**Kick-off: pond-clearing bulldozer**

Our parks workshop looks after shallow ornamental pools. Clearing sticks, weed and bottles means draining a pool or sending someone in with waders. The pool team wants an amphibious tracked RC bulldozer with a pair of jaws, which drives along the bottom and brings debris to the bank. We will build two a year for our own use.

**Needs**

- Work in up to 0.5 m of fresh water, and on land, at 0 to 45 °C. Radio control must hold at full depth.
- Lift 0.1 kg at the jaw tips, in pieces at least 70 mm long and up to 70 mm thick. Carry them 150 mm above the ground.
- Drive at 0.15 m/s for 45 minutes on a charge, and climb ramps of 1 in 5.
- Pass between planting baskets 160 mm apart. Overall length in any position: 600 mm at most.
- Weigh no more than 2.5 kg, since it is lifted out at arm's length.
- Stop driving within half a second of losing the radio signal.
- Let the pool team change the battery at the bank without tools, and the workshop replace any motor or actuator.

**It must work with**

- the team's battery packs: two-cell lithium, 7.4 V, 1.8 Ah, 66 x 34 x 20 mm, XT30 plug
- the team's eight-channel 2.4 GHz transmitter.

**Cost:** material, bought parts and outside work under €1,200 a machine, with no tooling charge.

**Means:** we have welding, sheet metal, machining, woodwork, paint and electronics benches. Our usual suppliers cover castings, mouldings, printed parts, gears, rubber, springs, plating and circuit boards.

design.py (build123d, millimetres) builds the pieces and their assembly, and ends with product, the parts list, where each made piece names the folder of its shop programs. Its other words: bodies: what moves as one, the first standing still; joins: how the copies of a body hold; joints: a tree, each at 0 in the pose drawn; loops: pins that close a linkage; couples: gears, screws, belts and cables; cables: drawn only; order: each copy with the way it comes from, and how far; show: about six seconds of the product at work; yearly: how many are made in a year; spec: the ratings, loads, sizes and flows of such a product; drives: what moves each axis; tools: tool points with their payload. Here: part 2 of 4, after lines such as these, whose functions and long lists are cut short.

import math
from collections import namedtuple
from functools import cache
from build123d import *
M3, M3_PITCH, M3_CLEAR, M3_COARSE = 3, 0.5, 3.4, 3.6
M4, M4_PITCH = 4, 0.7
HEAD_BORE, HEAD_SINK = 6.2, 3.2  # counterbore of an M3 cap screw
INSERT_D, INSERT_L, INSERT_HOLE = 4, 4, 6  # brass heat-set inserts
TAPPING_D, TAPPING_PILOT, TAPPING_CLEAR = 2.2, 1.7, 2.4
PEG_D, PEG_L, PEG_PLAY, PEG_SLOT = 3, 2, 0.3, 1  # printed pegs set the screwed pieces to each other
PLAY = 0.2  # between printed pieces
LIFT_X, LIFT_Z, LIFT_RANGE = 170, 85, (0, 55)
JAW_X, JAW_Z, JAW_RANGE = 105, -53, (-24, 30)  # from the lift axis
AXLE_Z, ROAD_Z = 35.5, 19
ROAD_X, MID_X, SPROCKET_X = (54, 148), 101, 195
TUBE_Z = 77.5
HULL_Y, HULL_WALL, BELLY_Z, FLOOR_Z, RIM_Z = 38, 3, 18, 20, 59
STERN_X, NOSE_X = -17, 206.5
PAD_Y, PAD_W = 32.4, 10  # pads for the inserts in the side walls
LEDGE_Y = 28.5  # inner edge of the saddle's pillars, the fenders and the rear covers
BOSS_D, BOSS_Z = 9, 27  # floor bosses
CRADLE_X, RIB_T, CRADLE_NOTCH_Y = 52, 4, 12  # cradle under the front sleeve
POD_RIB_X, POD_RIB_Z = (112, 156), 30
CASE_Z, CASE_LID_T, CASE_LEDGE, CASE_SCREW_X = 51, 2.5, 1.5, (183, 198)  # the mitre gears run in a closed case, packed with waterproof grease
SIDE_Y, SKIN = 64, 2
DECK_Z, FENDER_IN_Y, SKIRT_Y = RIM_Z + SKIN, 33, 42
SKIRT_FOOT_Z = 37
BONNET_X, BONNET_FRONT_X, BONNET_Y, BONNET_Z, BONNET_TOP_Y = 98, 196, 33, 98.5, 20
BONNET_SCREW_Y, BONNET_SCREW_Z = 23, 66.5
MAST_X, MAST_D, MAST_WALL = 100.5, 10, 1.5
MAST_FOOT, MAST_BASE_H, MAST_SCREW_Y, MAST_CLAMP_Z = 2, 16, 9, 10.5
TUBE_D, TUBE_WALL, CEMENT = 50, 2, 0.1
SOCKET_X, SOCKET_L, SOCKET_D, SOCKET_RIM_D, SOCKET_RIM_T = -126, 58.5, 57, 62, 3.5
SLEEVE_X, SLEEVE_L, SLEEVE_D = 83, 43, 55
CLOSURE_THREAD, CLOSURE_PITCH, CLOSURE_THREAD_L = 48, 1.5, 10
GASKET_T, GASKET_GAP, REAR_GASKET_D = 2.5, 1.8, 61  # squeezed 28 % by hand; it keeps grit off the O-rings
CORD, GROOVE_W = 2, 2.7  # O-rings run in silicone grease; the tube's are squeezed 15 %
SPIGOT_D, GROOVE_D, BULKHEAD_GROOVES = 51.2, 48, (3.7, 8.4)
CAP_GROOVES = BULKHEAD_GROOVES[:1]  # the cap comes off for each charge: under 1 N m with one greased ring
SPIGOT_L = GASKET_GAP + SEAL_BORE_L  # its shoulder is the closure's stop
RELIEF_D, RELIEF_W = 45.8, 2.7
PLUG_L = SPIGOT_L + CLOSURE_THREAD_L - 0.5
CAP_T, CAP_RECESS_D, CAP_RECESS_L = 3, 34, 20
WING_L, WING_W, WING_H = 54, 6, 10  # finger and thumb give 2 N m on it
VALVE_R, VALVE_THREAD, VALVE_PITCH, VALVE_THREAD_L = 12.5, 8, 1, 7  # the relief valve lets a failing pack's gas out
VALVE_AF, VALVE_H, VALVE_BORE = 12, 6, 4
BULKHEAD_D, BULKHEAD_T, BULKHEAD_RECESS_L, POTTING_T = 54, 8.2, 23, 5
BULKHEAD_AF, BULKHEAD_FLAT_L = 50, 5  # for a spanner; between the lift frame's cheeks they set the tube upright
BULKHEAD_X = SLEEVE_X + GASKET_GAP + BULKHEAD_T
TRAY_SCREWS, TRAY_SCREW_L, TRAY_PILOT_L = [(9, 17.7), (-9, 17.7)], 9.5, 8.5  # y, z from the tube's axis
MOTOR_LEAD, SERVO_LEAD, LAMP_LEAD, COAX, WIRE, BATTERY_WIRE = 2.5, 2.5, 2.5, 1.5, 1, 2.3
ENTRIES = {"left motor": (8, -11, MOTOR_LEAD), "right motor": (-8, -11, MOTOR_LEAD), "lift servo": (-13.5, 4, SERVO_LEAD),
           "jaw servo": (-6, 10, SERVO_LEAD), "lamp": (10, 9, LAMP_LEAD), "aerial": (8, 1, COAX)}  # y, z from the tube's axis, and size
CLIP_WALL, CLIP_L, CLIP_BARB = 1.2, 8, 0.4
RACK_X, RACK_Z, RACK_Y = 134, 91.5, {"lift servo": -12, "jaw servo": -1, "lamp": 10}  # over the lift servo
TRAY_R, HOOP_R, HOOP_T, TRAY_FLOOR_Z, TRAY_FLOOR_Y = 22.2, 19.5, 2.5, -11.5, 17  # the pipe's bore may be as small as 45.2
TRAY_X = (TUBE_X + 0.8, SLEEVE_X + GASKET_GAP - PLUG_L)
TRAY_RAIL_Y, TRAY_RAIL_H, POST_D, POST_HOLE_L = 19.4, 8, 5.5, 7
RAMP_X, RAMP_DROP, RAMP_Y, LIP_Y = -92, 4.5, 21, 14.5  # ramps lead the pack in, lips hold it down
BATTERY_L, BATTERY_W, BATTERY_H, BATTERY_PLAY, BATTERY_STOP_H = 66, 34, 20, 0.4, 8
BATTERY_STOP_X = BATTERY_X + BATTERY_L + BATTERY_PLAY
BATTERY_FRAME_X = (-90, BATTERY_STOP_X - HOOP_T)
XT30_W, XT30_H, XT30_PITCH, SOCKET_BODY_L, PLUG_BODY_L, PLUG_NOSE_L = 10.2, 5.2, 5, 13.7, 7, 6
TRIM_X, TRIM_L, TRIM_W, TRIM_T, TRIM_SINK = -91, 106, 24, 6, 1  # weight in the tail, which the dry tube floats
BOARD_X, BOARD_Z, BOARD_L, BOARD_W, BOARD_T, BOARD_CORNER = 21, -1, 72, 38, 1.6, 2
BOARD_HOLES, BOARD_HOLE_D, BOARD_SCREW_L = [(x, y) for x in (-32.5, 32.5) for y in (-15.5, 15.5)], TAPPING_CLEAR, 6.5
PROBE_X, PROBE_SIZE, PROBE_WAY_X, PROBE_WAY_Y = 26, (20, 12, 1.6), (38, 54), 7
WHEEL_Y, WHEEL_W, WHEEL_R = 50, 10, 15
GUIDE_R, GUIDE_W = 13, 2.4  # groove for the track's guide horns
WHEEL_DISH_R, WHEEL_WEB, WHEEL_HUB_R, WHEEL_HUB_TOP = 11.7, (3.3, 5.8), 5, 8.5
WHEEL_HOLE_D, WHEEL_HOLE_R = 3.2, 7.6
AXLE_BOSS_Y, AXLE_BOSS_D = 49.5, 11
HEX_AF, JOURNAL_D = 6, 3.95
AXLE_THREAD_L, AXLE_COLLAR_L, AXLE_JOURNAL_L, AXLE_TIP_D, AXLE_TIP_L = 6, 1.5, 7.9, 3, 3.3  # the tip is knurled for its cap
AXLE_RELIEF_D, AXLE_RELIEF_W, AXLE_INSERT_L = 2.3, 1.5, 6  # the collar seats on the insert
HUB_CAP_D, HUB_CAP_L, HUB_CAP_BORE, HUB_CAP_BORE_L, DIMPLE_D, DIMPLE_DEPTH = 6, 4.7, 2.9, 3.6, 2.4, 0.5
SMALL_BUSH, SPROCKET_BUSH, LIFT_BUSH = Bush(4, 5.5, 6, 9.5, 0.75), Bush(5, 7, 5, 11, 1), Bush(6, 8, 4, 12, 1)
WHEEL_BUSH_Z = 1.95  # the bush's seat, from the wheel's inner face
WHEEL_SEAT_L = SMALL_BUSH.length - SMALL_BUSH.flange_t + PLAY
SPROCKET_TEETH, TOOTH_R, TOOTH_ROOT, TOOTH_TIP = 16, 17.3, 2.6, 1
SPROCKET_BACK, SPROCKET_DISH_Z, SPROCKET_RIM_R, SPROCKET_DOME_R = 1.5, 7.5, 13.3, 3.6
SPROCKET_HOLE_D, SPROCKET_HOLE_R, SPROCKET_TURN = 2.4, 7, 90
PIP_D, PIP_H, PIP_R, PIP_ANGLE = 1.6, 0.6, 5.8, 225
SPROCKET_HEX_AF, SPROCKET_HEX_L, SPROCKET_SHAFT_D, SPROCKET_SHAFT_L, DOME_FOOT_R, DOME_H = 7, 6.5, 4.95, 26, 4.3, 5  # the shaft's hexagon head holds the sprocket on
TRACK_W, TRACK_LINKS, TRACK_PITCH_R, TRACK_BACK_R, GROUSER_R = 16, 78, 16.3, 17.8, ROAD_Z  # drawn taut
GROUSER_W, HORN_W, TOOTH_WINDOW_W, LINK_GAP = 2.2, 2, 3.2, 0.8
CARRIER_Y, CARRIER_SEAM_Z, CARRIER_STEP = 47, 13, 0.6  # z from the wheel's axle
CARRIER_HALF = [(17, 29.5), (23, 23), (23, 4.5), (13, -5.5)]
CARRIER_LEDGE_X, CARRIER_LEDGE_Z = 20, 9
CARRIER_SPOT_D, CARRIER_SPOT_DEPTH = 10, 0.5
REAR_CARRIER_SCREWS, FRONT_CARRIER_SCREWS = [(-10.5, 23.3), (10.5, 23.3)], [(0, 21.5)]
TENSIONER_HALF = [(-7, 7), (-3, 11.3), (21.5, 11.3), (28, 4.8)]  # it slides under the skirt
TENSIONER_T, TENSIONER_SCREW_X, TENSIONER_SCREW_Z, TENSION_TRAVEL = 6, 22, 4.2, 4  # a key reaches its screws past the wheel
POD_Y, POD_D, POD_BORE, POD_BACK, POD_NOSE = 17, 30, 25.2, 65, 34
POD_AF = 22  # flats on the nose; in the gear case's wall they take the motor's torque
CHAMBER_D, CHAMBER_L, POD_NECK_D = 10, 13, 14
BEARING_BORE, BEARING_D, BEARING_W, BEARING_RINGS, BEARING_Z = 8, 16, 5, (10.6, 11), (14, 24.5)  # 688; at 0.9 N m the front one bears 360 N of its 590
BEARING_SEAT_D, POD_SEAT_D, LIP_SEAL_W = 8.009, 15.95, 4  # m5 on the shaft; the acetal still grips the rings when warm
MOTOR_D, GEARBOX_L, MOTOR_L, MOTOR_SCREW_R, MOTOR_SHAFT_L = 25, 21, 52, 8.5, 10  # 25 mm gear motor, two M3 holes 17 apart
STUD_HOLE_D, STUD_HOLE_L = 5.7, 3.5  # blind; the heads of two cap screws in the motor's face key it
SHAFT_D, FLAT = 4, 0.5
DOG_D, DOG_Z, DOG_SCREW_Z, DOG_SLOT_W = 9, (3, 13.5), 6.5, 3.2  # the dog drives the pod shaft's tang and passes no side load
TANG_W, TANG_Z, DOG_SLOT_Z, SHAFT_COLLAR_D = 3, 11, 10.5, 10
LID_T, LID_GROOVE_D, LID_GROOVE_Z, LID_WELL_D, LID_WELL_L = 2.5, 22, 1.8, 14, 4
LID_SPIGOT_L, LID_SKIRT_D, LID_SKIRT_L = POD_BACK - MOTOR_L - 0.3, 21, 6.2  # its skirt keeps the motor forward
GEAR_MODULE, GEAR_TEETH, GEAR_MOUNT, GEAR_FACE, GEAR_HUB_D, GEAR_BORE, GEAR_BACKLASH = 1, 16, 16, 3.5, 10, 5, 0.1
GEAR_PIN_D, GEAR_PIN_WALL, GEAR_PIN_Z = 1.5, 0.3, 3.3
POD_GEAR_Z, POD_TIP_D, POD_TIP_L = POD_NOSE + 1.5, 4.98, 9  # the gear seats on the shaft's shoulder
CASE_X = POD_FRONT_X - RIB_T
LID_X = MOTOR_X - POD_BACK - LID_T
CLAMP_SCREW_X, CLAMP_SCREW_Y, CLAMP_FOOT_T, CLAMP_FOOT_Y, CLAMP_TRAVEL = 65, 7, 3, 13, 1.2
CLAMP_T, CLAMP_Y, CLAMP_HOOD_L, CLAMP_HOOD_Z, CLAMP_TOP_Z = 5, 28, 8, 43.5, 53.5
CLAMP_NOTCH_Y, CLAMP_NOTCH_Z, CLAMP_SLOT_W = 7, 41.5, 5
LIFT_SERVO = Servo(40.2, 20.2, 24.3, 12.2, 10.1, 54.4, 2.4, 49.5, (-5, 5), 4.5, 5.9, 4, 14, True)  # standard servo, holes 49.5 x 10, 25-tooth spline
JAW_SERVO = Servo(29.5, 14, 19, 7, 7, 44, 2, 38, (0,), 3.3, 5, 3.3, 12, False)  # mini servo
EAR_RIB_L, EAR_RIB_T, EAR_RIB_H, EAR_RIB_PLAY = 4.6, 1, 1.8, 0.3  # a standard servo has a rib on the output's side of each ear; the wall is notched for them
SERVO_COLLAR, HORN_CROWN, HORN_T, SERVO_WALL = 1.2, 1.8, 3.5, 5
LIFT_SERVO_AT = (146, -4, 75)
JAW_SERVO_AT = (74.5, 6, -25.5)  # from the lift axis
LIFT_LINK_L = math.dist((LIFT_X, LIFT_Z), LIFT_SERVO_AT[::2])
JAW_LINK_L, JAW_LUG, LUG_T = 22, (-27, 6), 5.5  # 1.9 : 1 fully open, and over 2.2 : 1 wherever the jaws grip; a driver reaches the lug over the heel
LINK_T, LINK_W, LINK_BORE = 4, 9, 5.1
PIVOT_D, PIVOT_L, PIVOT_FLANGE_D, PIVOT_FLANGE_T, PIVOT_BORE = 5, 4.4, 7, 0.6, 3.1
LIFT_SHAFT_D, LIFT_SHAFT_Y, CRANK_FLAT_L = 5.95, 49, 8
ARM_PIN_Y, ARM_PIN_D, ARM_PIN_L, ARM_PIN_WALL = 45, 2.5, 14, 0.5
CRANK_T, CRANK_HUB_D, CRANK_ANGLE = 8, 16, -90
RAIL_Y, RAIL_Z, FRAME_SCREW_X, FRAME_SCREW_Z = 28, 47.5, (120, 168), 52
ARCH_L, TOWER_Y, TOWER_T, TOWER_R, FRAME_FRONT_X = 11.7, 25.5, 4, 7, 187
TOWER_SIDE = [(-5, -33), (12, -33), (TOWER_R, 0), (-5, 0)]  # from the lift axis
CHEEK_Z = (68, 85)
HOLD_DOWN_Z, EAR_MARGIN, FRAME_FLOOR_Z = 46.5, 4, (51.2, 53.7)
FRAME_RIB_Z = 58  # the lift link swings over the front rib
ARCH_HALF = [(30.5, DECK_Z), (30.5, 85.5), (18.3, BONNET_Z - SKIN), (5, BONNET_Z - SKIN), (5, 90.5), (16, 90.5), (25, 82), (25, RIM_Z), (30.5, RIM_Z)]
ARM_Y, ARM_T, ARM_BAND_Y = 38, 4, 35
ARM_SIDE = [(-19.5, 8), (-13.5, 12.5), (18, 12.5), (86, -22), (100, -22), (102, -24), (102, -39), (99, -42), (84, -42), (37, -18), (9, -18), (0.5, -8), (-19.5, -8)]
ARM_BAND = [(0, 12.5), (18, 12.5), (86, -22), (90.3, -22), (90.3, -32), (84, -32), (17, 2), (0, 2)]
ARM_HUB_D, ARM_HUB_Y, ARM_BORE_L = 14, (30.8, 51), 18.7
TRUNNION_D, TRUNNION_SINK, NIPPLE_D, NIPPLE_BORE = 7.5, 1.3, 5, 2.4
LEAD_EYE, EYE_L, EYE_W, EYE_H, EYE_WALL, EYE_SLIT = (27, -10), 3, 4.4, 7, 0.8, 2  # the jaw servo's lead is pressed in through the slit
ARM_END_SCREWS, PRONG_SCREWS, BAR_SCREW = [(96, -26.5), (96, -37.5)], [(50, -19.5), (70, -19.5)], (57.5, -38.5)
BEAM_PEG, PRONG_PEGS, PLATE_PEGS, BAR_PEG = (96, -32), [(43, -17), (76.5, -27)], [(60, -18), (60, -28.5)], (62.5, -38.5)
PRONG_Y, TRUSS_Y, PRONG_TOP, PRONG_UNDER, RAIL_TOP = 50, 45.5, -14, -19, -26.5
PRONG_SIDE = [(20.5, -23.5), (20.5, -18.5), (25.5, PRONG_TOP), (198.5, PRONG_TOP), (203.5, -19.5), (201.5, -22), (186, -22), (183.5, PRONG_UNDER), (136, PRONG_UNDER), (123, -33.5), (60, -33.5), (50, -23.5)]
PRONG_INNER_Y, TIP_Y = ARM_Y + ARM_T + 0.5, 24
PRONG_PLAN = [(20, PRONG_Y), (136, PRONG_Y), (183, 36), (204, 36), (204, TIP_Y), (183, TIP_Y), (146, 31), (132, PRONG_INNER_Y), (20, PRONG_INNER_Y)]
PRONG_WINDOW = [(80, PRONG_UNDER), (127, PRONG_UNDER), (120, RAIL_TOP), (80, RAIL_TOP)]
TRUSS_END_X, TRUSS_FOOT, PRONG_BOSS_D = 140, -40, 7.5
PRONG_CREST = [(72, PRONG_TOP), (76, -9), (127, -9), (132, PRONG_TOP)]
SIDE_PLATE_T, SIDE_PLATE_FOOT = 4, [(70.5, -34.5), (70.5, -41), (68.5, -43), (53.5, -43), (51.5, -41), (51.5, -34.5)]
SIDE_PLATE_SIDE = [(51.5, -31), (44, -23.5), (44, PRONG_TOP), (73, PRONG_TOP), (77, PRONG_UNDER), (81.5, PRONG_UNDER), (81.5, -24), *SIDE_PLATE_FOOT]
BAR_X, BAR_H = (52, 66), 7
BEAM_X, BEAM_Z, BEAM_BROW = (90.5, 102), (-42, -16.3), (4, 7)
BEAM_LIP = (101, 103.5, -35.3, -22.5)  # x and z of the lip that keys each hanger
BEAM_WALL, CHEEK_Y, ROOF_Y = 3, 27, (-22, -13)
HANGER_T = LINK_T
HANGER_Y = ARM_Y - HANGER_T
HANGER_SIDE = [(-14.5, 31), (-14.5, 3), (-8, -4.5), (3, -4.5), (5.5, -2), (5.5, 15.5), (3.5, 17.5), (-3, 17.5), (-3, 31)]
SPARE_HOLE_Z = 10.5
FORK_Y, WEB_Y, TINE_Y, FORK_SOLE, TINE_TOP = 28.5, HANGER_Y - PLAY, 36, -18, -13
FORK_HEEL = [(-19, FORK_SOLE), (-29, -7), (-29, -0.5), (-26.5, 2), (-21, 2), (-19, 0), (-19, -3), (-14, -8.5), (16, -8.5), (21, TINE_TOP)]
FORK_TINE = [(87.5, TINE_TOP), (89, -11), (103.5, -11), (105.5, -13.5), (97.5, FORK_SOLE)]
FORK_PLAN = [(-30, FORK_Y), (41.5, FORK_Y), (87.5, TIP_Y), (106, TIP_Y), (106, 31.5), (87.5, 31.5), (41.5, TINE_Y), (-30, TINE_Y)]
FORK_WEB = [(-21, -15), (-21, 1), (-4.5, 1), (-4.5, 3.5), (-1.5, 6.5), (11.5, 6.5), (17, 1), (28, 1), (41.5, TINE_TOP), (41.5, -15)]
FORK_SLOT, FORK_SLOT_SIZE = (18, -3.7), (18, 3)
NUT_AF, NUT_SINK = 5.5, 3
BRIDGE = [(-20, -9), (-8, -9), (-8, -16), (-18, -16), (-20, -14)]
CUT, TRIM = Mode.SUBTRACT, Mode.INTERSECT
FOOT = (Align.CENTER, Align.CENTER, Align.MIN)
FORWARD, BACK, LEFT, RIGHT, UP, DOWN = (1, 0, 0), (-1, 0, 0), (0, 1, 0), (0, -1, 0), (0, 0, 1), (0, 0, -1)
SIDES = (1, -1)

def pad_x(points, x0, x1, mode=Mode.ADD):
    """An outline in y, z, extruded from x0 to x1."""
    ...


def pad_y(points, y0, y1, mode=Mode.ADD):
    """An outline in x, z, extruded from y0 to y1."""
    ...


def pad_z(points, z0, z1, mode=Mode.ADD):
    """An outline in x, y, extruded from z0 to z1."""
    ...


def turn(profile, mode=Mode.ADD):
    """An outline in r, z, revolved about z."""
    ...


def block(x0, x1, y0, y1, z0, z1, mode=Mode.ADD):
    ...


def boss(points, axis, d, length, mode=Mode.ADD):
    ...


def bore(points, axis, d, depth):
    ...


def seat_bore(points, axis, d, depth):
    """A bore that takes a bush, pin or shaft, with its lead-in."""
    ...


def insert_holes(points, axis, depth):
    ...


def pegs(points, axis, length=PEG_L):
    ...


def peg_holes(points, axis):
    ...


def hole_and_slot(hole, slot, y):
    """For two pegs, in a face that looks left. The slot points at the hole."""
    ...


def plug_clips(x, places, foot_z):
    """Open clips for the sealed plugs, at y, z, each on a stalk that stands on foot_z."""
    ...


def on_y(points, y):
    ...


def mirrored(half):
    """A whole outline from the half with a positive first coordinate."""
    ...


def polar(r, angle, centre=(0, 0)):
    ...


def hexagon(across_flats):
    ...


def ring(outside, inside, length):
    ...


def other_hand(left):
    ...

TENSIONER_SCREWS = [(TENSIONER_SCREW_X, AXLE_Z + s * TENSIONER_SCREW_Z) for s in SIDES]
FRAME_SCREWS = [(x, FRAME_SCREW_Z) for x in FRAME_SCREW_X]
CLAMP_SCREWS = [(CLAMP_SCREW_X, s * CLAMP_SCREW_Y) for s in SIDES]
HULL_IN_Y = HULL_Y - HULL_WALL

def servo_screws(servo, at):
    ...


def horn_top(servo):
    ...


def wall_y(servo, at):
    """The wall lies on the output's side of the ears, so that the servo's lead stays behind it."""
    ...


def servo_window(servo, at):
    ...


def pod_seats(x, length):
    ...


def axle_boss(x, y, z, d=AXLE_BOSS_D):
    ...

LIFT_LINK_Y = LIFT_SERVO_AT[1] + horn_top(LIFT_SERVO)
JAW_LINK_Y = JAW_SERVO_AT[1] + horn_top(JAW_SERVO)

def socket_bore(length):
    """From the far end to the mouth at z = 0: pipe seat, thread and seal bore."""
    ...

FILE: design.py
def make_front_sleeve():
    r = SLEEVE_D / 2
    with BuildPart() as sleeve:
        turn([(r, 0), (r, SLEEVE_L - 0.4), (r - 0.4, SLEEVE_L), *socket_bore(SLEEVE_L)])
    return sleeve.part


def closure(flange_d, flange_t, recess_l, grooves):
    """A screw plug with its O-ring grooves. z = 0 is the gasket's face."""
    flange, spigot, thread, recess = flange_d / 2, SPIGOT_D / 2, CLOSURE_THREAD / 2, CAP_RECESS_D / 2
    turn([(0, -flange_t), (flange - 0.8, -flange_t), (flange, 0.8 - flange_t), (flange, 0), (spigot, 0), (spigot, SPIGOT_L - 0.5), (spigot - 0.5, SPIGOT_L), (thread, SPIGOT_L),
          (thread, PLUG_L - 1), (thread - 1, PLUG_L), (recess, PLUG_L), (recess, PLUG_L - recess_l), (0, PLUG_L - recess_l)])
    for d, z, w in [*[(GROOVE_D, z, GROOVE_W) for z in grooves], (RELIEF_D, SPIGOT_L, RELIEF_W)]:
        turn([(d / 2, z), (spigot + 1, z), (spigot + 1, z + w), (d / 2, z + w)], CUT)


def flats(across, z0, z1):
    """Two flats on a round piece that stands on z, facing its y."""
    for s in SIDES:
        block(-TUBE_D, TUBE_D, *sorted((s * across / 2, s * TUBE_D)), z0, z1, CUT)


def make_rear_cap():
    """Its x points up, its y to the right."""
    top, r = -CAP_T - WING_H, WING_L / 2
    with BuildPart() as cap:
        closure(SOCKET_RIM_D, CAP_T, CAP_RECESS_L, CAP_GROOVES)
        turn([(0, top), (r - 2, top), (r, top + 2), (r, -CAP_T), (0, -CAP_T)])
        flats(WING_W, top, -CAP_T)
        bore([(0, -VALVE_R, -CAP_T)], UP, VALVE_THREAD, CAP_T + PLUG_L - CAP_RECESS_L)
    return cap.part


def make_relief_valve():
    """z = 0 is the face under its head. Its sprung poppet is left out."""
    with BuildPart() as valve:
        turn(shank(VALVE_THREAD, VALVE_THREAD_L) + [(0, 0)])
        pad_z(hexagon(VALVE_AF), 0, VALVE_H)
        bore([(0, 0, -VALVE_THREAD_L)], UP, VALVE_BORE, VALVE_THREAD_L)
        bore([(0, 0, VALVE_H)], DOWN, 2 * VALVE_BORE, 1)
    return valve.part


def entry_holes(z, depth):
    """The bulkhead's x points up, its y to the left."""
    for y, up, d in ENTRIES.values():
        bore([(up, y, z)], UP, d, depth)


def make_bulkhead():
    with BuildPart() as bulkhead:
        closure(BULKHEAD_D, BULKHEAD_T, BULKHEAD_RECESS_L, BULKHEAD_GROOVES)
        flats(BULKHEAD_AF, -BULKHEAD_T, BULKHEAD_FLAT_L - BULKHEAD_T)
        entry_holes(-BULKHEAD_T, BULKHEAD_T + PLUG_L - BULKHEAD_RECESS_L)
        bore([(up, y, PLUG_L) for y, up in TRAY_SCREWS], DOWN, TAPPING_PILOT, TRAY_PILOT_L)
    return bulkhead.part


def make_bulkhead_potting():
    with BuildPart() as potting:
        Cylinder(CAP_RECESS_D / 2, POTTING_T, align=FOOT)
        entry_holes(0, POTTING_T)
    return potting.part


def make_rear_gasket():
    return ring(REAR_GASKET_D, SPIGOT_D, GASKET_T)


def make_front_gasket():
    return ring(SLEEVE_D, SPIGOT_D, GASKET_T)


def make_tray():
    """Its origin lies on the tube's axis. It hangs on the bulkhead; the battery slides in from the rear."""
    (rear, front), frame_x = TRAY_X, BATTERY_FRAME_X[0]
    under, window_y, window_z = TRAY_FLOOR_Z - SKIN, BATTERY_W / 2 + BATTERY_PLAY, TRAY_FLOOR_Z + BATTERY_H + 2 * BATTERY_PLAY
    with BuildPart() as tray:
        # front hoop with its lugs
        boss([(front, 0, 0)], BACK, 2 * TRAY_R + 2, HOOP_T)
        bore([(front, 0, 0)], BACK, 2 * HOOP_R, HOOP_T)
        boss([(front, y, z) for y, z in TRAY_SCREWS], BACK, POST_D, HOOP_T)
        bore([(front, y, z) for y, z in TRAY_SCREWS], BACK, TAPPING_CLEAR, HOOP_T)
        # frames round the battery, open above for its plugs and leads
        boss([(x, 0, 0) for x in BATTERY_FRAME_X], FORWARD, 2 * TRAY_R + 2, HOOP_T)
        block(rear, BATTERY_STOP_X, -window_y, window_y, TRAY_FLOOR_Z, window_z, CUT)
        block(rear, BATTERY_STOP_X, -LIP_Y, LIP_Y, window_z, TRAY_R + 1, CUT)
        # floor with its ramp and the trim plate's seat, battery stop, rails and board posts
        pad_y([(rear, TRAY_FLOOR_Z - RAMP_DROP), (RAMP_X, TRAY_FLOOR_Z), (front, TRAY_FLOOR_Z), (front, under), (RAMP_X, under), (rear, TRAY_FLOOR_Z - RAMP_DROP - 1.2)], -TRAY_FLOOR_Y, TRAY_FLOOR_Y)
        block(BATTERY_STOP_X, BATTERY_STOP_X + HOOP_T, -TRAY_RAIL_Y, TRAY_RAIL_Y, under, TRAY_FLOOR_Z + BATTERY_STOP_H)
        block(TRIM_X - PLAY, TRIM_X + TRIM_L + PLAY, -TRIM_W / 2 - PLAY, TRIM_W / 2 + PLAY, -TRAY_R - 1, under + TRIM_SINK, CUT)
        for s in SIDES:
            rail = [(rear, RAMP_Y), (frame_x, window_y), (frame_x + HOOP_T, window_y), (frame_x + HOOP_T, TRAY_RAIL_Y), (front, TRAY_RAIL_Y), (front, TRAY_R + 1), (rear, TRAY_R + 1)]
            pad_z([(x, s * y) for x, y in rail], -TRAY_RAIL_H / 2, TRAY_RAIL_H / 2)
        boss([(BOARD_X + x, y, under) for x, y in BOARD_HOLES], UP, POST_D, BOARD_Z - under)
        boss([(rear, 0, 0)], FORWARD, 2 * TRAY_R, front - rear, TRIM)
        bore([(BOARD_X + x, y, BOARD_Z) for x, y in BOARD_HOLES], DOWN, TAPPING_PILOT, POST_HOLE_L)
        block(*PROBE_WAY_X, -PROBE_WAY_Y, PROBE_WAY_Y, under, TRAY_FLOOR_Z, CUT)
    return tray.part


def make_controller_board():
    with BuildPart() as board:
        with BuildSketch():
            RectangleRounded(BOARD_L, BOARD_W, BOARD_CORNER)
            with Locations(*BOARD_HOLES):
                Circle(BOARD_HOLE_D / 2, mode=CUT)
        extrude(amount=BOARD_T)
    return board.part


def make_case(length, width, height):
    with BuildPart() as case:
        Box(length, width, height, align=FOOT)
        fillet(case.edges().filter_by(Axis.Z), 1.5)
    return case.part


def plug_nose(mode):
    block(0, PLUG_NOSE_L, 0.7 - XT30_W / 2, XT30_W / 2 - 0.7, 0.7 - XT30_H / 2, XT30_H / 2 - 0.7, mode)


def make_battery_socket():
    """Its origin, and the plug's, is the middle of its mouth."""
    with BuildPart() as socket:
        block(0, SOCKET_BODY_L, -XT30_W / 2, XT30_W / 2, -XT30_H / 2, XT30_H / 2)
        plug_nose(CUT)
    return socket.part


def make_battery_plug():
    with BuildPart() as plug:
        block(-PLUG_BODY_L, 0, -XT30_W / 2, XT30_W / 2, -XT30_H / 2, XT30_H / 2)
        plug_nose(Mode.ADD)
    return plug.part


def make_inline_socket(size):
    """Its origin, and the plug's, is the middle of its mouth. Contacts, key and seal are left out."""
    with BuildPart() as socket:
        turn([(0, -size.half), (size.d / 2 - 1, -size.half), (size.d / 2, 2 - size.half), (size.d / 2, 0), (0, 0)])
        bore([(0, 0, 0)], DOWN, size.nose_d, size.nose_l)
    return socket.part


def make_inline_plug(size):
    with BuildPart() as plug:
        turn([(0, size.half), (size.d / 2 - 1, size.half), (size.d / 2, size.half - 2), (size.d / 2, 0), (0, 0)])
        boss([(0, 0, 0)], DOWN, size.nose_d, size.nose_l)
    return plug.part


# ---- Running gear
def make_carrier(screws, spot_face=False):
    """Its origin lies on the wheel's axle, at the hull's middle plane. The ledge under the skirt keeps it from turning."""
    with BuildPart() as carrier:
        pad_y(mirrored(CARRIER_HALF), SKIRT_Y, CARRIER_Y)
        block(-CARRIER_HALF[1][0], CARRIER_HALF[1][0], CARRIER_Y - CARRIER_STEP, CARRIER_Y, CARRIER_HALF[-1][1], CARRIER_SEAM_Z, CUT)
        block(-CARRIER_LEDGE_X, CARRIER_LEDGE_X, HULL_Y, SKIRT_Y, CARRIER_LEDGE_Z, SKIRT_FOOT_Z - ROAD_Z - PLAY)
        axle_boss(0, SKIRT_Y, 0, AXLE_BOSS_D - 1)
        bore(on_y(screws, CARRIER_Y), RIGHT, M3_CLEAR, CARRIER_Y - SKIRT_Y)
        bore(on_y(screws, CARRIER_Y), RIGHT, HEAD_BORE, HEAD_SINK)
        if spot_face:
            bore(on_y(screws, CARRIER_Y), RIGHT, CARRIER_SPOT_D, CARRIER_SPOT_DEPTH)
    return carrier.part


def make_rear_carrier():
    return make_carrier(REAR_CARRIER_SCREWS)


def make_front_carrier():
    return make_carrier(FRONT_CARRIER_SCREWS, spot_face=True)


def make_tensioner():
    with BuildPart() as tensioner:
        pad_y([*TENSIONER_HALF, *[(x, -z) for x, z in reversed(TENSIONER_HALF)]], HULL_Y, HULL_Y + TENSIONER_T)
        with BuildSketch(Plane.XZ.offset(-HULL_Y)):
            with Locations(*[(x, z - AXLE_Z) for x, z in TENSIONER_SCREWS]):
                SlotCenterToCenter(TENSION_TRAVEL, M3_CLEAR)
        extrude(amount=-TENSIONER_T, mode=CUT)
        axle_boss(0, HULL_Y, 0, AXLE_BOSS_D - 1)
    return tensioner.part


def make_stub_axle():
    journal = AXLE_COLLAR_L + AXLE_JOURNAL_L
    with BuildPart() as axle:
        turn([(0, -AXLE_THREAD_L), (M3 / 2 - 0.4, -AXLE_THREAD_L), (M3 / 2, 0.4 - AXLE_THREAD_L), (M3 / 2, -AXLE_RELIEF_W), (AXLE_RELIEF_D / 2, -AXLE_RELIEF_W), (AXLE_RELIEF_D / 2, 0),
              (JOURNAL_D / 2, 0), (JOURNAL_D / 2, journal - 0.2), (JOURNAL_D / 2 - 0.2, journal),
              (AXLE_TIP_D / 2, journal), (AXLE_TIP_D / 2, journal + AXLE_TIP_L - 0.3), (AXLE_TIP_D / 2 - 0.3, journal + AXLE_TIP_L), (0, journal + AXLE_TIP_L)])
        pad_z(hexagon(HEX_AF), 0, AXLE_COLLAR_L)
    return axle.part


def make_hub_cap():
    with BuildPart() as cap:
        Cylinder(HUB_CAP_D / 2, HUB_CAP_L, align=FOOT)
        chamfer(cap.edges().sort_by(Axis.Z)[-1], 0.6)
        Cylinder(HUB_CAP_BORE / 2, HUB_CAP_BORE_L, align=FOOT, mode=CUT)
        bore([(0, 0, HUB_CAP_L)], DOWN, DIMPLE_D, DIMPLE_DEPTH)
    return cap.part


def tread(back):
    """The rim's outline from the inner face to the outer, with the groove for the guide horns."""
    near, far = (WHEEL_W - GUIDE_W) / 2, (WHEEL_W + GUIDE_W) / 2
    return [(WHEEL_R - 0.5, back), (WHEEL_R, back + 0.5), (WHEEL_R, near), (GUIDE_R, near), (GUIDE_R, far), (WHEEL_R, far)]


def make_wheel():
    low, high = WHEEL_WEB
    with BuildPart() as wheel:
        turn([(0, WHEEL_BUSH_Z), (WHEEL_HUB_R, WHEEL_BUSH_Z), (WHEEL_HUB_R, low), (WHEEL_DISH_R - 0.5, low), (WHEEL_DISH_R, 0), *tread(0), (WHEEL_R, WHEEL_W - 1), (WHEEL_R - 1, WHEEL_W),
              (WHEEL_DISH_R + 0.5, WHEEL_W), (WHEEL_DISH_R - 0.5, high), (WHEEL_HUB_R + 0.5, high), (WHEEL_HUB_R - 0.8, high + 1), (WHEEL_HUB_R - 1, WHEEL_HUB_TOP), (0, WHEEL_HUB_TOP)])
        seat_bore([(0, 0, WHEEL_BUSH_Z)], UP, SMALL_BUSH.outside, WHEEL_SEAT_L)
        bore([(0, 0, 0)], UP, SMALL_BUSH.bore + 0.4, WHEEL_W)
        with PolarLocations(WHEEL_HOLE_R, 3):
            Cylinder(WHEEL_HOLE_D / 2, WHEEL_W, align=FOOT, mode=CUT)
    return wheel.part


def make_sprocket():
    with BuildPart() as sprocket:
        turn([(0, -SPROCKET_BACK), *tread(-SPROCKET_BACK), (WHEEL_R, SPROCKET_DISH_Z), (SPROCKET_RIM_R, SPROCKET_DISH_Z + 0.5), (SPROCKET_RIM_R, WHEEL_W), (WHEEL_DISH_R + 0.3, WHEEL_W),
              (WHEEL_DISH_R - 0.3, SPROCKET_DISH_Z), (0, SPROCKET_DISH_Z)])
        with BuildSketch(Plane.XY.offset((WHEEL_W - GUIDE_W) / 2)):
            with PolarLocations(0, SPROCKET_TEETH):
                Polygon((GUIDE_R - 0.5, -TOOTH_ROOT / 2), (WHEEL_R, 0.2 - TOOTH_ROOT / 2), (TOOTH_R, -TOOTH_TIP / 2), (TOOTH_R, TOOTH_TIP / 2), (WHEEL_R, TOOTH_ROOT / 2 - 0.2), (GUIDE_R - 0.5, TOOTH_ROOT / 2), align=None)
        extrude(amount=GUIDE_W)
        holes = [(*polar(SPROCKET_HOLE_R, 90 * k), -SPROCKET_BACK) for k in range(4)]
        boss(holes, UP, 2 * SPROCKET_HOLE_D, SPROCKET_BACK + SPROCKET_DISH_Z + 0.6)
        bore(holes, UP, SPROCKET_HOLE_D, 2 * WHEEL_W)
        boss([(*polar(PIP_R, PIP_ANGLE), SPROCKET_DISH_Z)], UP, PIP_D, PIP_H)
        bore([(0, 0, -SPROCKET_BACK)], UP, SPROCKET_BUSH.bore + PLAY, SPROCKET_BACK)
        pad_z(hexagon(SPROCKET_HEX_AF + PLAY), 0, SPROCKET_HEX_L, CUT)
        bore([(0, 0, SPROCKET_HEX_L)], UP, 2 * DOME_FOOT_R + PLAY, WHEEL_W)
    return sprocket.part


def make_sprocket_dome():
    """It covers the head of the sprocket's shaft."""
    foot = SPROCKET_DISH_Z - SPROCKET_HEX_L
    with BuildPart() as dome:
        turn([(0, 0), (DOME_FOOT_R, 0), (DOME_FOOT_R, foot), (SPROCKET_DOME_R, foot), (SPROCKET_DOME_R, DOME_H - 0.8), (SPROCKET_DOME_R - 0.8, DOME_H), (0, DOME_H)])
    return dome.part


def shaft_flat(radius, z0, z1):
    block(radius - FLAT, radius + 1, -radius, radius, z0, z1, CUT)


def pin_hole(z, across):
    bore([(-across / 2, 0, z)], FORWARD, GEAR_PIN_D, across)


SPROCKET_GEAR_Z = POD_Y + GEAR_MOUNT - WHEEL_Y  # the gear's back, along the sprocket's shaft


def make_sprocket_shaft():
    r = SPROCKET_SHAFT_D / 2
    with BuildPart() as shaft:
        turn([(0, -SPROCKET_SHAFT_L), (r - 0.3, -SPROCKET_SHAFT_L), (r, 0.3 - SPROCKET_SHAFT_L), (r, 0), (0, 0)])
        pad_z(hexagon(SPROCKET_HEX_AF), 0, SPROCKET_HEX_L)
        pin_hole(SPROCKET_GEAR_Z - GEAR_PIN_Z, GEAR_BORE)
    return shaft.part


TRACK_CORNERS = [(SPROCKET_X, AXLE_Z), (ROAD_X[1], ROAD_Z), (ROAD_X[0], ROAD_Z), (0, AXLE_Z)]


def track_places(phase):
    """One place a link, from the top of the sprocket forward; its x points outward from the line of the wheel centres."""
    runs = list(zip(TRACK_CORNERS, TRACK_CORNERS[1:] + TRACK_CORNERS[:1]))
    pitch = (sum(math.dist(a, b) for a, b in runs) + math.tau * TRACK_PITCH_R) / TRACK_LINKS
    places = []
    for k in range(TRACK_LINKS):
        way, facing = (k + phase) * pitch, 90
        for a, b in runs:
            wrap = (facing - math.degrees(math.atan2(b[0] - a[0], a[1] - b[1]))) % 360
            arc, straight = math.radians(wrap) * TRACK_PITCH_R, math.dist(a, b)
            if way < arc + straight:
                facing -= wrap * min(way / arc, 1)
                places.append(Location((*polar(max(way - arc, 0), facing - 90, a), 0), (0, 0, facing)))
                break
            way, facing = way - arc - straight, facing - wrap
    return places


def make_track():
    """A closed hobby link track with grousers, tooth windows and guide horns."""
    outward = (Align.MIN, Align.CENTER, Align.CENTER)
    with BuildPart() as track:
        for radius, mode in ((TRACK_BACK_R, Mode.ADD), (WHEEL_R, CUT)):
            with BuildSketch():
                Polygon(*reversed(TRACK_CORNERS), align=None)
                offset(amount=radius)
            extrude(amount=TRACK_W / 2, both=True, mode=mode)
        with Locations(*track_places(0.5)):
            with Locations((TRACK_BACK_R - 1, 0, 0)):
                Box(GROUSER_R - TRACK_BACK_R + 1, GROUSER_W, TRACK_W - 1, align=outward)
            with Locations((GUIDE_R + 0.5, 0, 0)):
                Box(2.5, HORN_W, GUIDE_W - 0.8, align=outward)
        with Locations(*track_places(0)):
            with Locations((WHEEL_R - 1, 0, 0)):
                Box(5, TOOTH_WINDOW_W, GUIDE_W + 0.6, align=outward, mode=CUT)
            with Locations(*[(WHEEL_R - 1, 0, s * TRACK_W / 2) for s in SIDES]):
                Box(5, LINK_GAP, 4, align=outward, mode=CUT)
    return track.part


# ---- Track drives
MOTOR_SCREWS = [(s * MOTOR_SCREW_R, 0) for s in SIDES]


def make_motor_pod():
    """Only the shaft and the lead pass its wall."""
    r, seat_r, rear = POD_D / 2, POD_SEAT_D / 2, BEARING_Z[0]
    with BuildPart() as pod:
        turn([(POD_BORE / 2 + 0.45, -POD_BACK), (r, -POD_BACK), (r, POD_NOSE - 0.5), (r - 0.5, POD_NOSE), (seat_r + 0.3, POD_NOSE), (seat_r, POD_NOSE - 0.3), (seat_r, rear),
              (POD_NECK_D / 2, rear), (POD_NECK_D / 2, CHAMBER_L), (CHAMBER_D / 2, CHAMBER_L), (CHAMBER_D / 2, 0), (POD_BORE / 2, 0), (POD_BORE / 2, 1.2 - POD_BACK)])
        flats(POD_AF, POD_NOSE - RIB_T, POD_NOSE)
        bore([(x, y, 0) for x, y in MOTOR_SCREWS], UP, STUD_HOLE_D, STUD_HOLE_L)
    return pod.part


LID_FLOOR_Z = LID_SPIGOT_L - LID_SKIRT_L


def make_pod_lid():
    r, spigot, groove, skirt, well = POD_D / 2, POD_BORE / 2 - 0.05, LID_GROOVE_D / 2, LID_SKIRT_D / 2, LID_WELL_D / 2
    with BuildPart() as lid:
        turn([(MOTOR_LEAD / 2, -LID_T), (r - 0.5, -LID_T), (r, 0.5 - LID_T), (r, 0), (spigot, 0), (spigot, LID_GROOVE_Z), (groove, LID_GROOVE_Z), (groove, LID_GROOVE_Z + GROOVE_W), (spigot, LID_GROOVE_Z + GROOVE_W),
              (spigot, LID_SPIGOT_L - 0.5), (spigot - 0.5, LID_SPIGOT_L), (skirt, LID_SPIGOT_L), (skirt, LID_FLOOR_Z), (well, LID_FLOOR_Z), (well, LID_FLOOR_Z - LID_WELL_L), (MOTOR_LEAD / 2, LID_FLOOR_Z - LID_WELL_L)])
    return lid.part


def make_pod_shaft():
    r, collar, tip, end = BEARING_SEAT_D / 2, SHAFT_COLLAR_D / 2, POD_TIP_D / 2, POD_GEAR_Z + POD_TIP_L
    back, front = BEARING_Z[0] + BEARING_W, BEARING_Z[1]
    with BuildPart() as shaft:
        turn([(0, TANG_Z), (r - 0.5, TANG_Z), (r, TANG_Z + 0.5), (r, back), (collar, back), (collar, front), (r, front), (r, POD_GEAR_Z - 0.8), (r - 0.3, POD_GEAR_Z),
              (tip, POD_GEAR_Z), (tip, end - 0.3), (tip - 0.3, end), (0, end)])
        flats(TANG_W, TANG_Z, BEARING_Z[0])
        pin_hole(POD_GEAR_Z + GEAR_PIN_Z, GEAR_BORE)
    return shaft.part


def make_drive_dog():
    r, hole, (back, front) = DOG_D / 2, SHAFT_D / 2, DOG_Z
    with BuildPart() as dog:
        turn([(hole, back), (r, back), (r, front - 0.5), (r - 0.5, front), (hole, front)])
        block(-r, r, -DOG_SLOT_W / 2, DOG_SLOT_W / 2, DOG_SLOT_Z, front, CUT)
        bore([(0, 0, DOG_SCREW_Z)], FORWARD, M3, r)
    return dog.part

def make_pod_clamp():
    """It stands behind both lids and keeps them in their pods."""
    back, front = LID_X - CLAMP_T, LID_X + CLAMP_HOOD_L
    with BuildPart() as clamp:
        block(back, LID_X, -CLAMP_Y, CLAMP_Y, BOSS_Z, CLAMP_TOP_Z)
        block(LID_X, front, -CLAMP_Y, CLAMP_Y, CLAMP_HOOD_Z, CLAMP_TOP_Z)
        pod_seats(LID_X, CLAMP_HOOD_L)
        bore([(back, 0, TUBE_Z)], FORWARD, SLEEVE_D + 1, front - back)
        # ways for the motor leads
        block(back, front, -CLAMP_NOTCH_Y, CLAMP_NOTCH_Y, CLAMP_NOTCH_Z, CLAMP_TOP_Z, CUT)
        for s in SIDES:
            block(back, LID_X, s * POD_Y - CLAMP_SLOT_W / 2, s * POD_Y + CLAMP_SLOT_W / 2, BOSS_Z, AXLE_Z + CLAMP_SLOT_W / 2, CUT)
        block(CLAMP_SCREW_X - CLAMP_T, back, -CLAMP_FOOT_Y, CLAMP_FOOT_Y, BOSS_Z, BOSS_Z + CLAMP_FOOT_T)
        with BuildSketch(Plane.XY.offset(BOSS_Z)):
            with Locations(*CLAMP_SCREWS):
                SlotCenterToCenter(CLAMP_TRAVEL, M3_CLEAR)
        extrude(amount=CLAMP_FOOT_T, mode=CUT)
    return clamp.part


def make_gear_motor():
    with BuildPart() as motor:
        turn([(0, -MOTOR_L - 1.5), (3, -MOTOR_L - 1.5), (3, -MOTOR_L), (12.2, -MOTOR_L), (12.2, -GEARBOX_L), (MOTOR_D / 2, -GEARBOX_L), (MOTOR_D / 2, 0), (3.5, 0), (3.5, 2.5), (0, 2.5)])
        with Locations(*[(0, s * 8.5, -MOTOR_L - 1.5) for s in SIDES]):
            Box(2, 0.5, 3)  # terminals
        bore([(0, 0, 2.5)], DOWN, SHAFT_D + 0.06, 12.5)
        bore([(x, y, 0) for x, y in MOTOR_SCREWS], DOWN, M3, 5)
    return motor.part


def make_gear_motor_shaft():
    with BuildPart() as shaft:
        boss([(0, 0, -9.9)], UP, SHAFT_D, MOTOR_SHAFT_L + 9.9)
        shaft_flat(SHAFT_D / 2, DOG_Z[0], MOTOR_SHAFT_L)
    return shaft.part


def make_mitre_gear():
    """Its back is z = 0, the apex of its pitch cone z = GEAR_MOUNT."""
    pitch_r, pressure = GEAR_MODULE * GEAR_TEETH / 2, math.radians(20)
    cone = pitch_r * math.sqrt(2)
    toe = 1 - GEAR_FACE / cone

    def place(height, size, across=0):
        return size * (pitch_r + height / math.sqrt(2)), size * across, GEAR_MOUNT - size * (pitch_r - height / math.sqrt(2))

    def half_tooth(height):
        r = max(cone + height, cone * math.cos(pressure))
        lean = math.acos(cone * math.cos(pressure) / r)
        return (cone + height) * ((math.pi * GEAR_MODULE / 2 - GEAR_BACKLASH) / (2 * cone) + math.tan(pressure) - pressure - math.tan(lean) + lean)

    def section(size):
        heights = [GEAR_MODULE * h for h in (-1.6, -0.6, 0, 0.5, 1)]
        return Face(Wire.make_polygon([place(h, size, s * half_tooth(h)) for s in SIDES for h in heights[::s]]))

    with BuildPart() as tooth:
        loft([section(1), section(toe)], ruled=True)
    rim = [place(h * GEAR_MODULE, size)[::2] for h, size in ((-2.5, 0.98), (-1.25, 0.98), (-1.25, toe + 0.02), (-2.2, toe + 0.02))]
    with BuildPart() as gear:
        turn([(GEAR_BORE / 2, 0), (GEAR_HUB_D / 2, 0), (GEAR_HUB_D / 2, rim[0][1]), *rim, (GEAR_BORE / 2, rim[-1][1])])
        with PolarLocations(0, GEAR_TEETH):
            add(tooth.part)
        pin_hole(GEAR_PIN_Z, GEAR_HUB_D)
    return gear.part


def make_lip_seal():
    r, shaft = BEARING_D / 2, BEARING_BORE / 2
    with BuildPart() as seal:
        turn([(r - 1, LIP_SEAL_W), (r - 1, 1), (shaft + 1, 1), (shaft + 0.8, 3.5), (shaft - 0.1, 3.2), (shaft - 0.1, 2.6), (shaft + 0.9, 0), (r, 0), (r, LIP_SEAL_W)])
    return seal.part


# ---- Lift drive
def make_lift_frame():
    rear, front, outside = BULKHEAD_X + 0.3, BONNET_FRONT_X - SKIN, HULL_IN_Y - PLAY
    servo_top, ears = LIFT_SERVO_AT[2] + LIFT_SERVO.width / 2, [x for x, _ in servo_screws(LIFT_SERVO, LIFT_SERVO_AT)]
    wall_x = min(ears) - EAR_MARGIN, max(ears) + EAR_MARGIN
    cheek_x, cheek_y, clip_x = rear - BULKHEAD_FLAT_L, BULKHEAD_AF / 2 + PLAY, RACK_X - RIB_T - CLIP_L
    with BuildPart() as frame:
        block(rear, front, RAIL_Y, outside, RAIL_Z, RIM_Z)
        block(rear, front, RAIL_Y, FENDER_IN_Y - PLAY, RIM_Z, DECK_Z)
        # a floor with ribs that hold the pods down
        block(*wall_x, 0, RAIL_Y, *FRAME_FLOOR_Z)
        for x in POD_RIB_X:
            block(x, x + RIB_T, 0, PAD_Y, HOLD_DOWN_Z, FRAME_RIB_Z)
            pod_seats(x, RIB_T)
        # the arch stops the bulkhead, keys it by its flats, and carries bonnet and mast
        pad_x(ARCH_HALF, rear, rear + ARCH_L)
        pad_z([(cheek_x, cheek_y + 0.8), (cheek_x + 0.8, cheek_y), (rear, cheek_y), (rear, LEDGE_Y - PLAY), (cheek_x, LEDGE_Y - PLAY)], *CHEEK_Z)
        insert_holes([(MAST_X, MAST_SCREW_Y, BONNET_Z - SKIN)], DOWN, INSERT_HOLE)
        # tower of the lift bearing
        pad_y([(LIFT_X + x, LIFT_Z + z) for x, z in TOWER_SIDE], TOWER_Y, TOWER_Y + TOWER_T)
        boss([(LIFT_X, TOWER_Y, LIFT_Z)], LEFT, 2 * TOWER_R, TOWER_T)
        seat_bore([(LIFT_X, TOWER_Y + TOWER_T, LIFT_Z)], RIGHT, LIFT_BUSH.outside, TOWER_T)
        # front wall and the apron between the fenders
        block(FRAME_FRONT_X, front, 0, TOWER_Y + TOWER_T, RIM_Z, BONNET_SCREW_Z + BOSS_D / 2)
        block(FRAME_FRONT_X, NOSE_X, 0, FENDER_IN_Y - PLAY, RIM_Z, DECK_Z)
        insert_holes([(front, BONNET_SCREW_Y, BONNET_SCREW_Z)], BACK, front - FRAME_FRONT_X)
        insert_holes(on_y(FRAME_SCREWS, outside), RIGHT, INSERT_HOLE - 0.5)
        block(CASE_X - 0.5, front, 0, outside, RAIL_Z, CASE_Z + CASE_LID_T + 0.5, CUT)  # it clears the gear case
        mirror(about=Plane.XZ)
        # the servo's wall, and the rack of plugs across it
        block(*wall_x, *wall_y(LIFT_SERVO, LIFT_SERVO_AT), FRAME_FLOOR_Z[1], servo_top + 2.3)
        servo_window(LIFT_SERVO, LIFT_SERVO_AT)
        block(clip_x, clip_x + CLIP_L, min(RACK_Y.values()), max(RACK_Y.values()), servo_top + PLAY, servo_top + 2.3)
        plug_clips(clip_x, [(y, RACK_Z) for y in RACK_Y.values()], servo_top + PLAY)
    return frame.part


CRANK_Y = LIFT_LINK_Y - CRANK_T / 2
CRANK_FLAT = (CRANK_Y - CRANK_FLAT_L / 2, CRANK_Y + CRANK_FLAT_L / 2)


def make_lift_shaft():
    with BuildPart() as shaft:
        Cylinder(LIFT_SHAFT_D / 2, 2 * LIFT_SHAFT_Y)
        chamfer(shaft.edges().filter_by(GeomType.CIRCLE), 0.3)
        shaft_flat(LIFT_BUSH.bore / 2, *CRANK_FLAT)
        bore([(-LIFT_BUSH.bore / 2, 0, s * ARM_PIN_Y) for s in SIDES], FORWARD, ARM_PIN_D, LIFT_BUSH.bore)
    return shaft.part


def make_crank():
    with BuildPart() as crank:
        with BuildSketch():
            Circle(CRANK_HUB_D / 2)
            SlotCenterPoint((LIFT_SERVO.horn / 2, 0), (LIFT_SERVO.horn, 0), LINK_W)
        extrude(amount=CRANK_T)
        seat_bore([(0, 0, CRANK_T)], DOWN, LIFT_BUSH.bore, CRANK_T)
        bore([(LIFT_SERVO.horn, 0, 0)], UP, M3, CRANK_T)
        bore([(0, 0, CRANK_T / 2)], BACK, M4, CRANK_HUB_D / 2)
    return crank.part


def make_link(length):
    with BuildPart() as link:
        with BuildSketch():
            SlotCenterPoint((length / 2, 0), (length, 0), LINK_W)
        extrude(amount=LINK_T)
        seat_bore([(x, 0, LINK_T) for x in (0, length)], DOWN, LINK_BORE, LINK_T)
    return link.part


def make_lift_link():
    return make_link(LIFT_LINK_L)


def make_closing_link():
    return make_link(JAW_LINK_L)


def make_pivot_sleeve():
    r, top = PIVOT_D / 2, PIVOT_L + PIVOT_FLANGE_T
    with BuildPart() as sleeve:
        turn([(PIVOT_BORE / 2, 0), (r - 0.2, 0), (r, 0.2), (r, PIVOT_L), (PIVOT_FLANGE_D / 2, PIVOT_L), (PIVOT_FLANGE_D / 2, top), (PIVOT_BORE / 2, top)])
    return sleeve.part


def make_servo_case(servo):
    """z = 0 is the underside of the ears; the output stands on z."""
    middle = servo.axis - servo.length / 2
    with BuildPart() as case:
        with BuildSketch(Plane.XY.offset(-servo.down)):
            with Locations((middle, 0)):
                RectangleRounded(servo.length, servo.width, 1)
        extrude(amount=servo.down + servo.up)
        with BuildSketch():
            with Locations((middle, 0)):
                RectangleRounded(servo.ears, servo.width - 1, 1.5)
        extrude(amount=servo.ear_t)
        if servo.ribbed:
            ribs = mirrored([(servo.length / 2, EAR_RIB_H), (servo.length / 2 + EAR_RIB_L, 0)])
            pad_y([(middle + x, servo.ear_t + z) for x, z in ribs], -EAR_RIB_T / 2, EAR_RIB_T / 2)
        bore([(x, y, 0) for x, y in servo_screws(servo, (0, 0, 0))], UP, servo.hole, servo.ear_t)
        boss([(0, 0, servo.up)], UP, 2 * servo.spline_d, SERVO_COLLAR)
        bore([(0, 0, servo.up + SERVO_COLLAR)], DOWN, servo.spline_d + 0.06, 8)
    return case.part


def make_servo_output(servo):
    with BuildPart() as output:
        boss([(0, 0, servo.up + SERVO_COLLAR - 7.9)], UP, servo.spline_d, servo.spline_h + 7.9)
    return output.part


def make_servo_horn(servo):
    """The aluminium horn that comes with the servo, with its centre screw and one M3 hole."""
    top, foot = horn_top(servo), servo.up + SERVO_COLLAR + 0.5
    with BuildPart() as horn:
        with BuildSketch(Plane.XY.offset(top - HORN_T)):
            SlotCenterPoint((servo.horn / 2, 0), (servo.horn, 0), 7)
        extrude(amount=HORN_T)
        boss([(0, 0, foot)], UP, servo.spline_d + 4, top - foot)
        bore([(0, 0, foot)], UP, servo.spline_d, servo.spline_h - 0.5)
        pad_z(hexagon(2), top - 1, top, CUT)
        bore([(servo.horn, 0, top)], DOWN, M3, HORN_T)
    return horn.part


# ---- Arm and jaws
@cache
def make_left_arm():
    outside, (hub_in, hub_out) = ARM_Y + ARM_T, ARM_HUB_Y
    with BuildPart() as arm:
        pad_y(ARM_SIDE, ARM_Y, outside)
        pad_y(ARM_BAND, ARM_BAND_Y, ARM_Y)
        boss([(0, hub_in, 0)], LEFT, ARM_HUB_D, hub_out - hub_in)
        # trunnion in the front cover's eye
        boss([(0, hub_out, 0)], LEFT, TRUNNION_D, SIDE_Y - TRUNNION_SINK - hub_out)
        boss([(0, SIDE_Y - TRUNNION_SINK, 0)], LEFT, NIPPLE_D, 1)
        bore([(0, SIDE_Y, 0)], RIGHT, NIPPLE_BORE, TRUNNION_SINK)
        seat_bore([(0, hub_in, 0)], LEFT, LIFT_BUSH.bore, ARM_BORE_L)
        bore([(0, ARM_PIN_Y, -ARM_HUB_D / 2)], UP, ARM_PIN_D, ARM_HUB_D)
        insert_holes(on_y(PRONG_SCREWS, outside), RIGHT, outside - ARM_BAND_Y)
        hole_and_slot(*PRONG_PEGS, outside)
        # the cross beam's peg slides along this groove until its hanger meets the band
        with BuildSketch(Plane.XZ.offset(-ARM_Y)):
            SlotCenterPoint((BEAM_X[1], BEAM_PEG[1]), BEAM_PEG, PEG_D + PEG_PLAY)
        extrude(amount=-PEG_L - PLAY, mode=CUT)
        bore(on_y(ARM_END_SCREWS, outside), RIGHT, M3_CLEAR, ARM_T)
        x, z = LEAD_EYE
        with Locations((x, ARM_Y - EYE_W / 2, z)):
            Box(EYE_L, EYE_W, EYE_H)
            Box(EYE_L, EYE_W - 2 * EYE_WALL, SERVO_LEAD + 1, mode=CUT)
            Box(EYE_L, EYE_W, EYE_SLIT, align=(Align.CENTER, Align.MAX, Align.CENTER), mode=CUT)
    return arm.part


def make_right_arm():
    return other_hand(make_left_arm())


@cache
def make_left_upper_jaw():
    inside = ARM_Y + ARM_T
    with BuildPart() as prong:
        pad_y(PRONG_SIDE, TIP_Y, PRONG_Y)
        pad_z(PRONG_PLAN, TRUSS_FOOT, 0, TRIM)
        pad_y(PRONG_WINDOW, inside, PRONG_Y, CUT)
        block(PRONG_WINDOW[0][0], TRUSS_END_X, TIP_Y, TRUSS_Y, TRUSS_FOOT, PRONG_UNDER, CUT)  # room for the arm's screws
        block(PRONG_WINDOW[2][0], TRUSS_END_X, PRONG_Y - 2, PRONG_Y, RAIL_TOP, PRONG_UNDER, CUT)  # the brace lies back
        pad_y(PRONG_CREST, PRONG_INNER_Y, PRONG_Y - 1)
        boss(on_y(PRONG_SCREWS, inside), LEFT, PRONG_BOSS_D, 1)
        bore(on_y(PRONG_SCREWS, inside), LEFT, M3_COARSE, PRONG_Y - inside)
        pegs(on_y(PRONG_PEGS, PRONG_INNER_Y), RIGHT, PEG_L + PRONG_INNER_Y - inside)
        hole_and_slot(*PLATE_PEGS, PRONG_Y)
    return prong.part


def make_right_upper_jaw():
    return other_hand(make_left_upper_jaw())


@cache
def make_left_side_plate():
    outside = PRONG_Y + SIDE_PLATE_T
    with BuildPart() as plate:
        pad_y(SIDE_PLATE_SIDE, PRONG_Y, outside)
        pad_y(SIDE_PLATE_FOOT, TRUSS_Y, PRONG_Y)
        bore(on_y([*PRONG_SCREWS, BAR_SCREW], outside), RIGHT, M3_COARSE, outside - TRUSS_Y)
        bore(on_y([BAR_SCREW], outside), RIGHT, HEAD_BORE, HEAD_SINK)
        pegs(on_y(PLATE_PEGS, PRONG_Y) + on_y([BAR_PEG], TRUSS_Y), RIGHT)
    return plate.part


def make_right_side_plate():
    return other_hand(make_left_side_plate())


def make_cross_bar():
    x, z = BAR_SCREW
    with BuildPart() as bar:
        block(*BAR_X, -TRUSS_Y, TRUSS_Y, z - BAR_H / 2, z + BAR_H / 2)
        chamfer(bar.edges().filter_by(Axis.Y), 0.8)
        for s in SIDES:
            insert_holes([(x, s * TRUSS_Y, z)], (0, -s, 0), INSERT_HOLE)
            peg_holes(on_y([BAR_PEG], s * TRUSS_Y), (0, -s, 0))
    return bar.part


def make_cross_beam():
    (rear, front), (under, top), (near, far) = BEAM_X, BEAM_Z, wall_y(JAW_SERVO, JAW_SERVO_AT)
    tail = min(x for x, _ in servo_screws(JAW_SERVO, JAW_SERVO_AT)) - EAR_MARGIN
    with BuildPart() as beam:
        pad_y([(rear, under), (front, under), (front, top - BEAM_BROW[1]), (front - BEAM_BROW[0], top), (rear, top)], 0, HANGER_Y)
        block(*BEAM_LIP[:2], HANGER_Y - BEAM_WALL, ARM_Y, *BEAM_LIP[2:])
        block(rear, front + PLAY, HANGER_Y, ARM_Y, under, top, CUT)
        pad_y([(rear, under), (front - BEAM_WALL, under), (front - BEAM_WALL, top - BEAM_WALL - 2), (rear, top - BEAM_WALL)], 0, CHEEK_Y, CUT)
        pegs(on_y([BEAM_PEG], HANGER_Y), LEFT, HANGER_T + PEG_L)
        insert_holes(on_y(ARM_END_SCREWS, HANGER_Y), RIGHT, INSERT_HOLE)
        mirror(about=Plane.XZ)
        # wall and roof for the jaw servo
        block(tail, front - BEAM_WALL - 1, near, far, 2 * JAW_SERVO_AT[2] - top, top)
        block(rear, front - BEAM_WALL, near, far, under, top - BEAM_WALL)
        pad_z([(tail, near), (rear, near), (rear, ROOF_Y[0]), (tail, ROOF_Y[1])], top - SKIN, top)
        servo_window(JAW_SERVO, JAW_SERVO_AT)
    return beam.part


HANGER_HOLES = [(0, SPARE_HOLE_Z), *[(x - JAW_X, z - JAW_Z) for x, z in [*ARM_END_SCREWS, BEAM_PEG]]]


def make_hanger():
    with BuildPart() as hanger:
        pad_z(HANGER_SIDE, 0, HANGER_T)
        bore([(0, 0, 0)], UP, LINK_BORE, HANGER_T)
        bore([(x, y, 0) for x, y in HANGER_HOLES], UP, M3_CLEAR, HANGER_T)
    return hanger.part


def make_lower_jaw():
    lug_x, lug_z = JAW_LUG
    with BuildPart() as jaw:
        pad_y(FORK_HEEL + FORK_TINE, TIP_Y, TINE_Y)
        pad_z(FORK_PLAN, FORK_SOLE, -FORK_SOLE, TRIM)
        pad_y([*FORK_HEEL, (FORK_HEEL[-1][0], FORK_SOLE)], TINE_Y, ARM_Y - 0.5)
        pad_y(FORK_WEB, FORK_Y, WEB_Y)
        with BuildSketch(Plane.XZ.offset(-FORK_Y)):
            with Locations(FORK_SLOT):
                SlotOverall(*FORK_SLOT_SIZE)
        extrude(amount=FORK_Y - WEB_Y, mode=CUT)
        bore([(0, FORK_Y, 0)], LEFT, M3 + PLAY, WEB_Y - FORK_Y)
        pad_y(hexagon(NUT_AF + PLAY), FORK_Y, FORK_Y + NUT_SINK, CUT)
        pad_y(BRIDGE, 0, FORK_Y)
        mirror(about=Plane.XZ)
        # lug for the link
        pad_y([(lug_x - LINK_W / 2, lug_z), (lug_x + LINK_W / 2, lug_z), BRIDGE[1], BRIDGE[0]], JAW_LINK_Y - LUG_T, JAW_LINK_Y)
        boss([(lug_x, JAW_LINK_Y, lug_z)], RIGHT, LINK_W + 0.4, LUG_T)
        insert_holes([(lug_x, JAW_LINK_Y, lug_z)], RIGHT, LUG_T)
    return jaw.part


# ---- Standard parts
def shank(d, length):
    return [(0, -length), (d / 2 - 0.35, -length), (d / 2, 0.35 - length), (d / 2, 0)]


@cache
def make_screw(standard, length, d=M3):
    """Heads are M3; z = 0 is the face under the head, or the top of a set screw."""
    head, key, depth = {"ISO4762": ([(2.75, 0), (2.75, 2.7), (2.5, 3), (0, 3)], 2.5, 1.65),
                        "ISO7380": ([(2.85, 0), (2.85, 0.25), (2.3, 1), (1.3, 1.65), (0, 1.65)], 2, 1),
                        "ISO7045": ([(2.8, 0), (2.8, 1), (2.4, 1.85), (1.6, 2.4), (0, 2.4)], 0, 1.3),
                        "ISO4026": ([(0, 0)], d / 2, 0.4 * d)}[standard]
    top = head[-1][1]
    with BuildPart() as screw:
        turn(shank(d, length) + head)
        if key:
            pad_z(hexagon(key), top - depth, top, CUT)
        else:
            with Locations(*[Location((0, 0, top), (0, 0, angle)) for angle in (0, 90)]):
                Box(3, 0.7, 2 * depth, mode=CUT)
    return screw.part


def make_tapping_screw(length):
    with BuildPart() as screw:
        turn([(0, -length), (0.2, -length), (TAPPING_D / 2, 1.75 - length), (TAPPING_D / 2, 0), (2.1, 0), (2.1, 1), (1.4, 1.8), (0, 1.8)])
    return screw.part


def make_spring_pin(d, length, wall):
    with BuildPart() as pin:
        Cylinder(d / 2, length)
        chamfer(pin.edges().filter_by(GeomType.CIRCLE), wall / 2)
        Cylinder(d / 2 - wall, length, mode=CUT)
        with Locations((d / 2, 0, 0)):
            Box(d, 0.3, length, mode=CUT)
    return pin.part
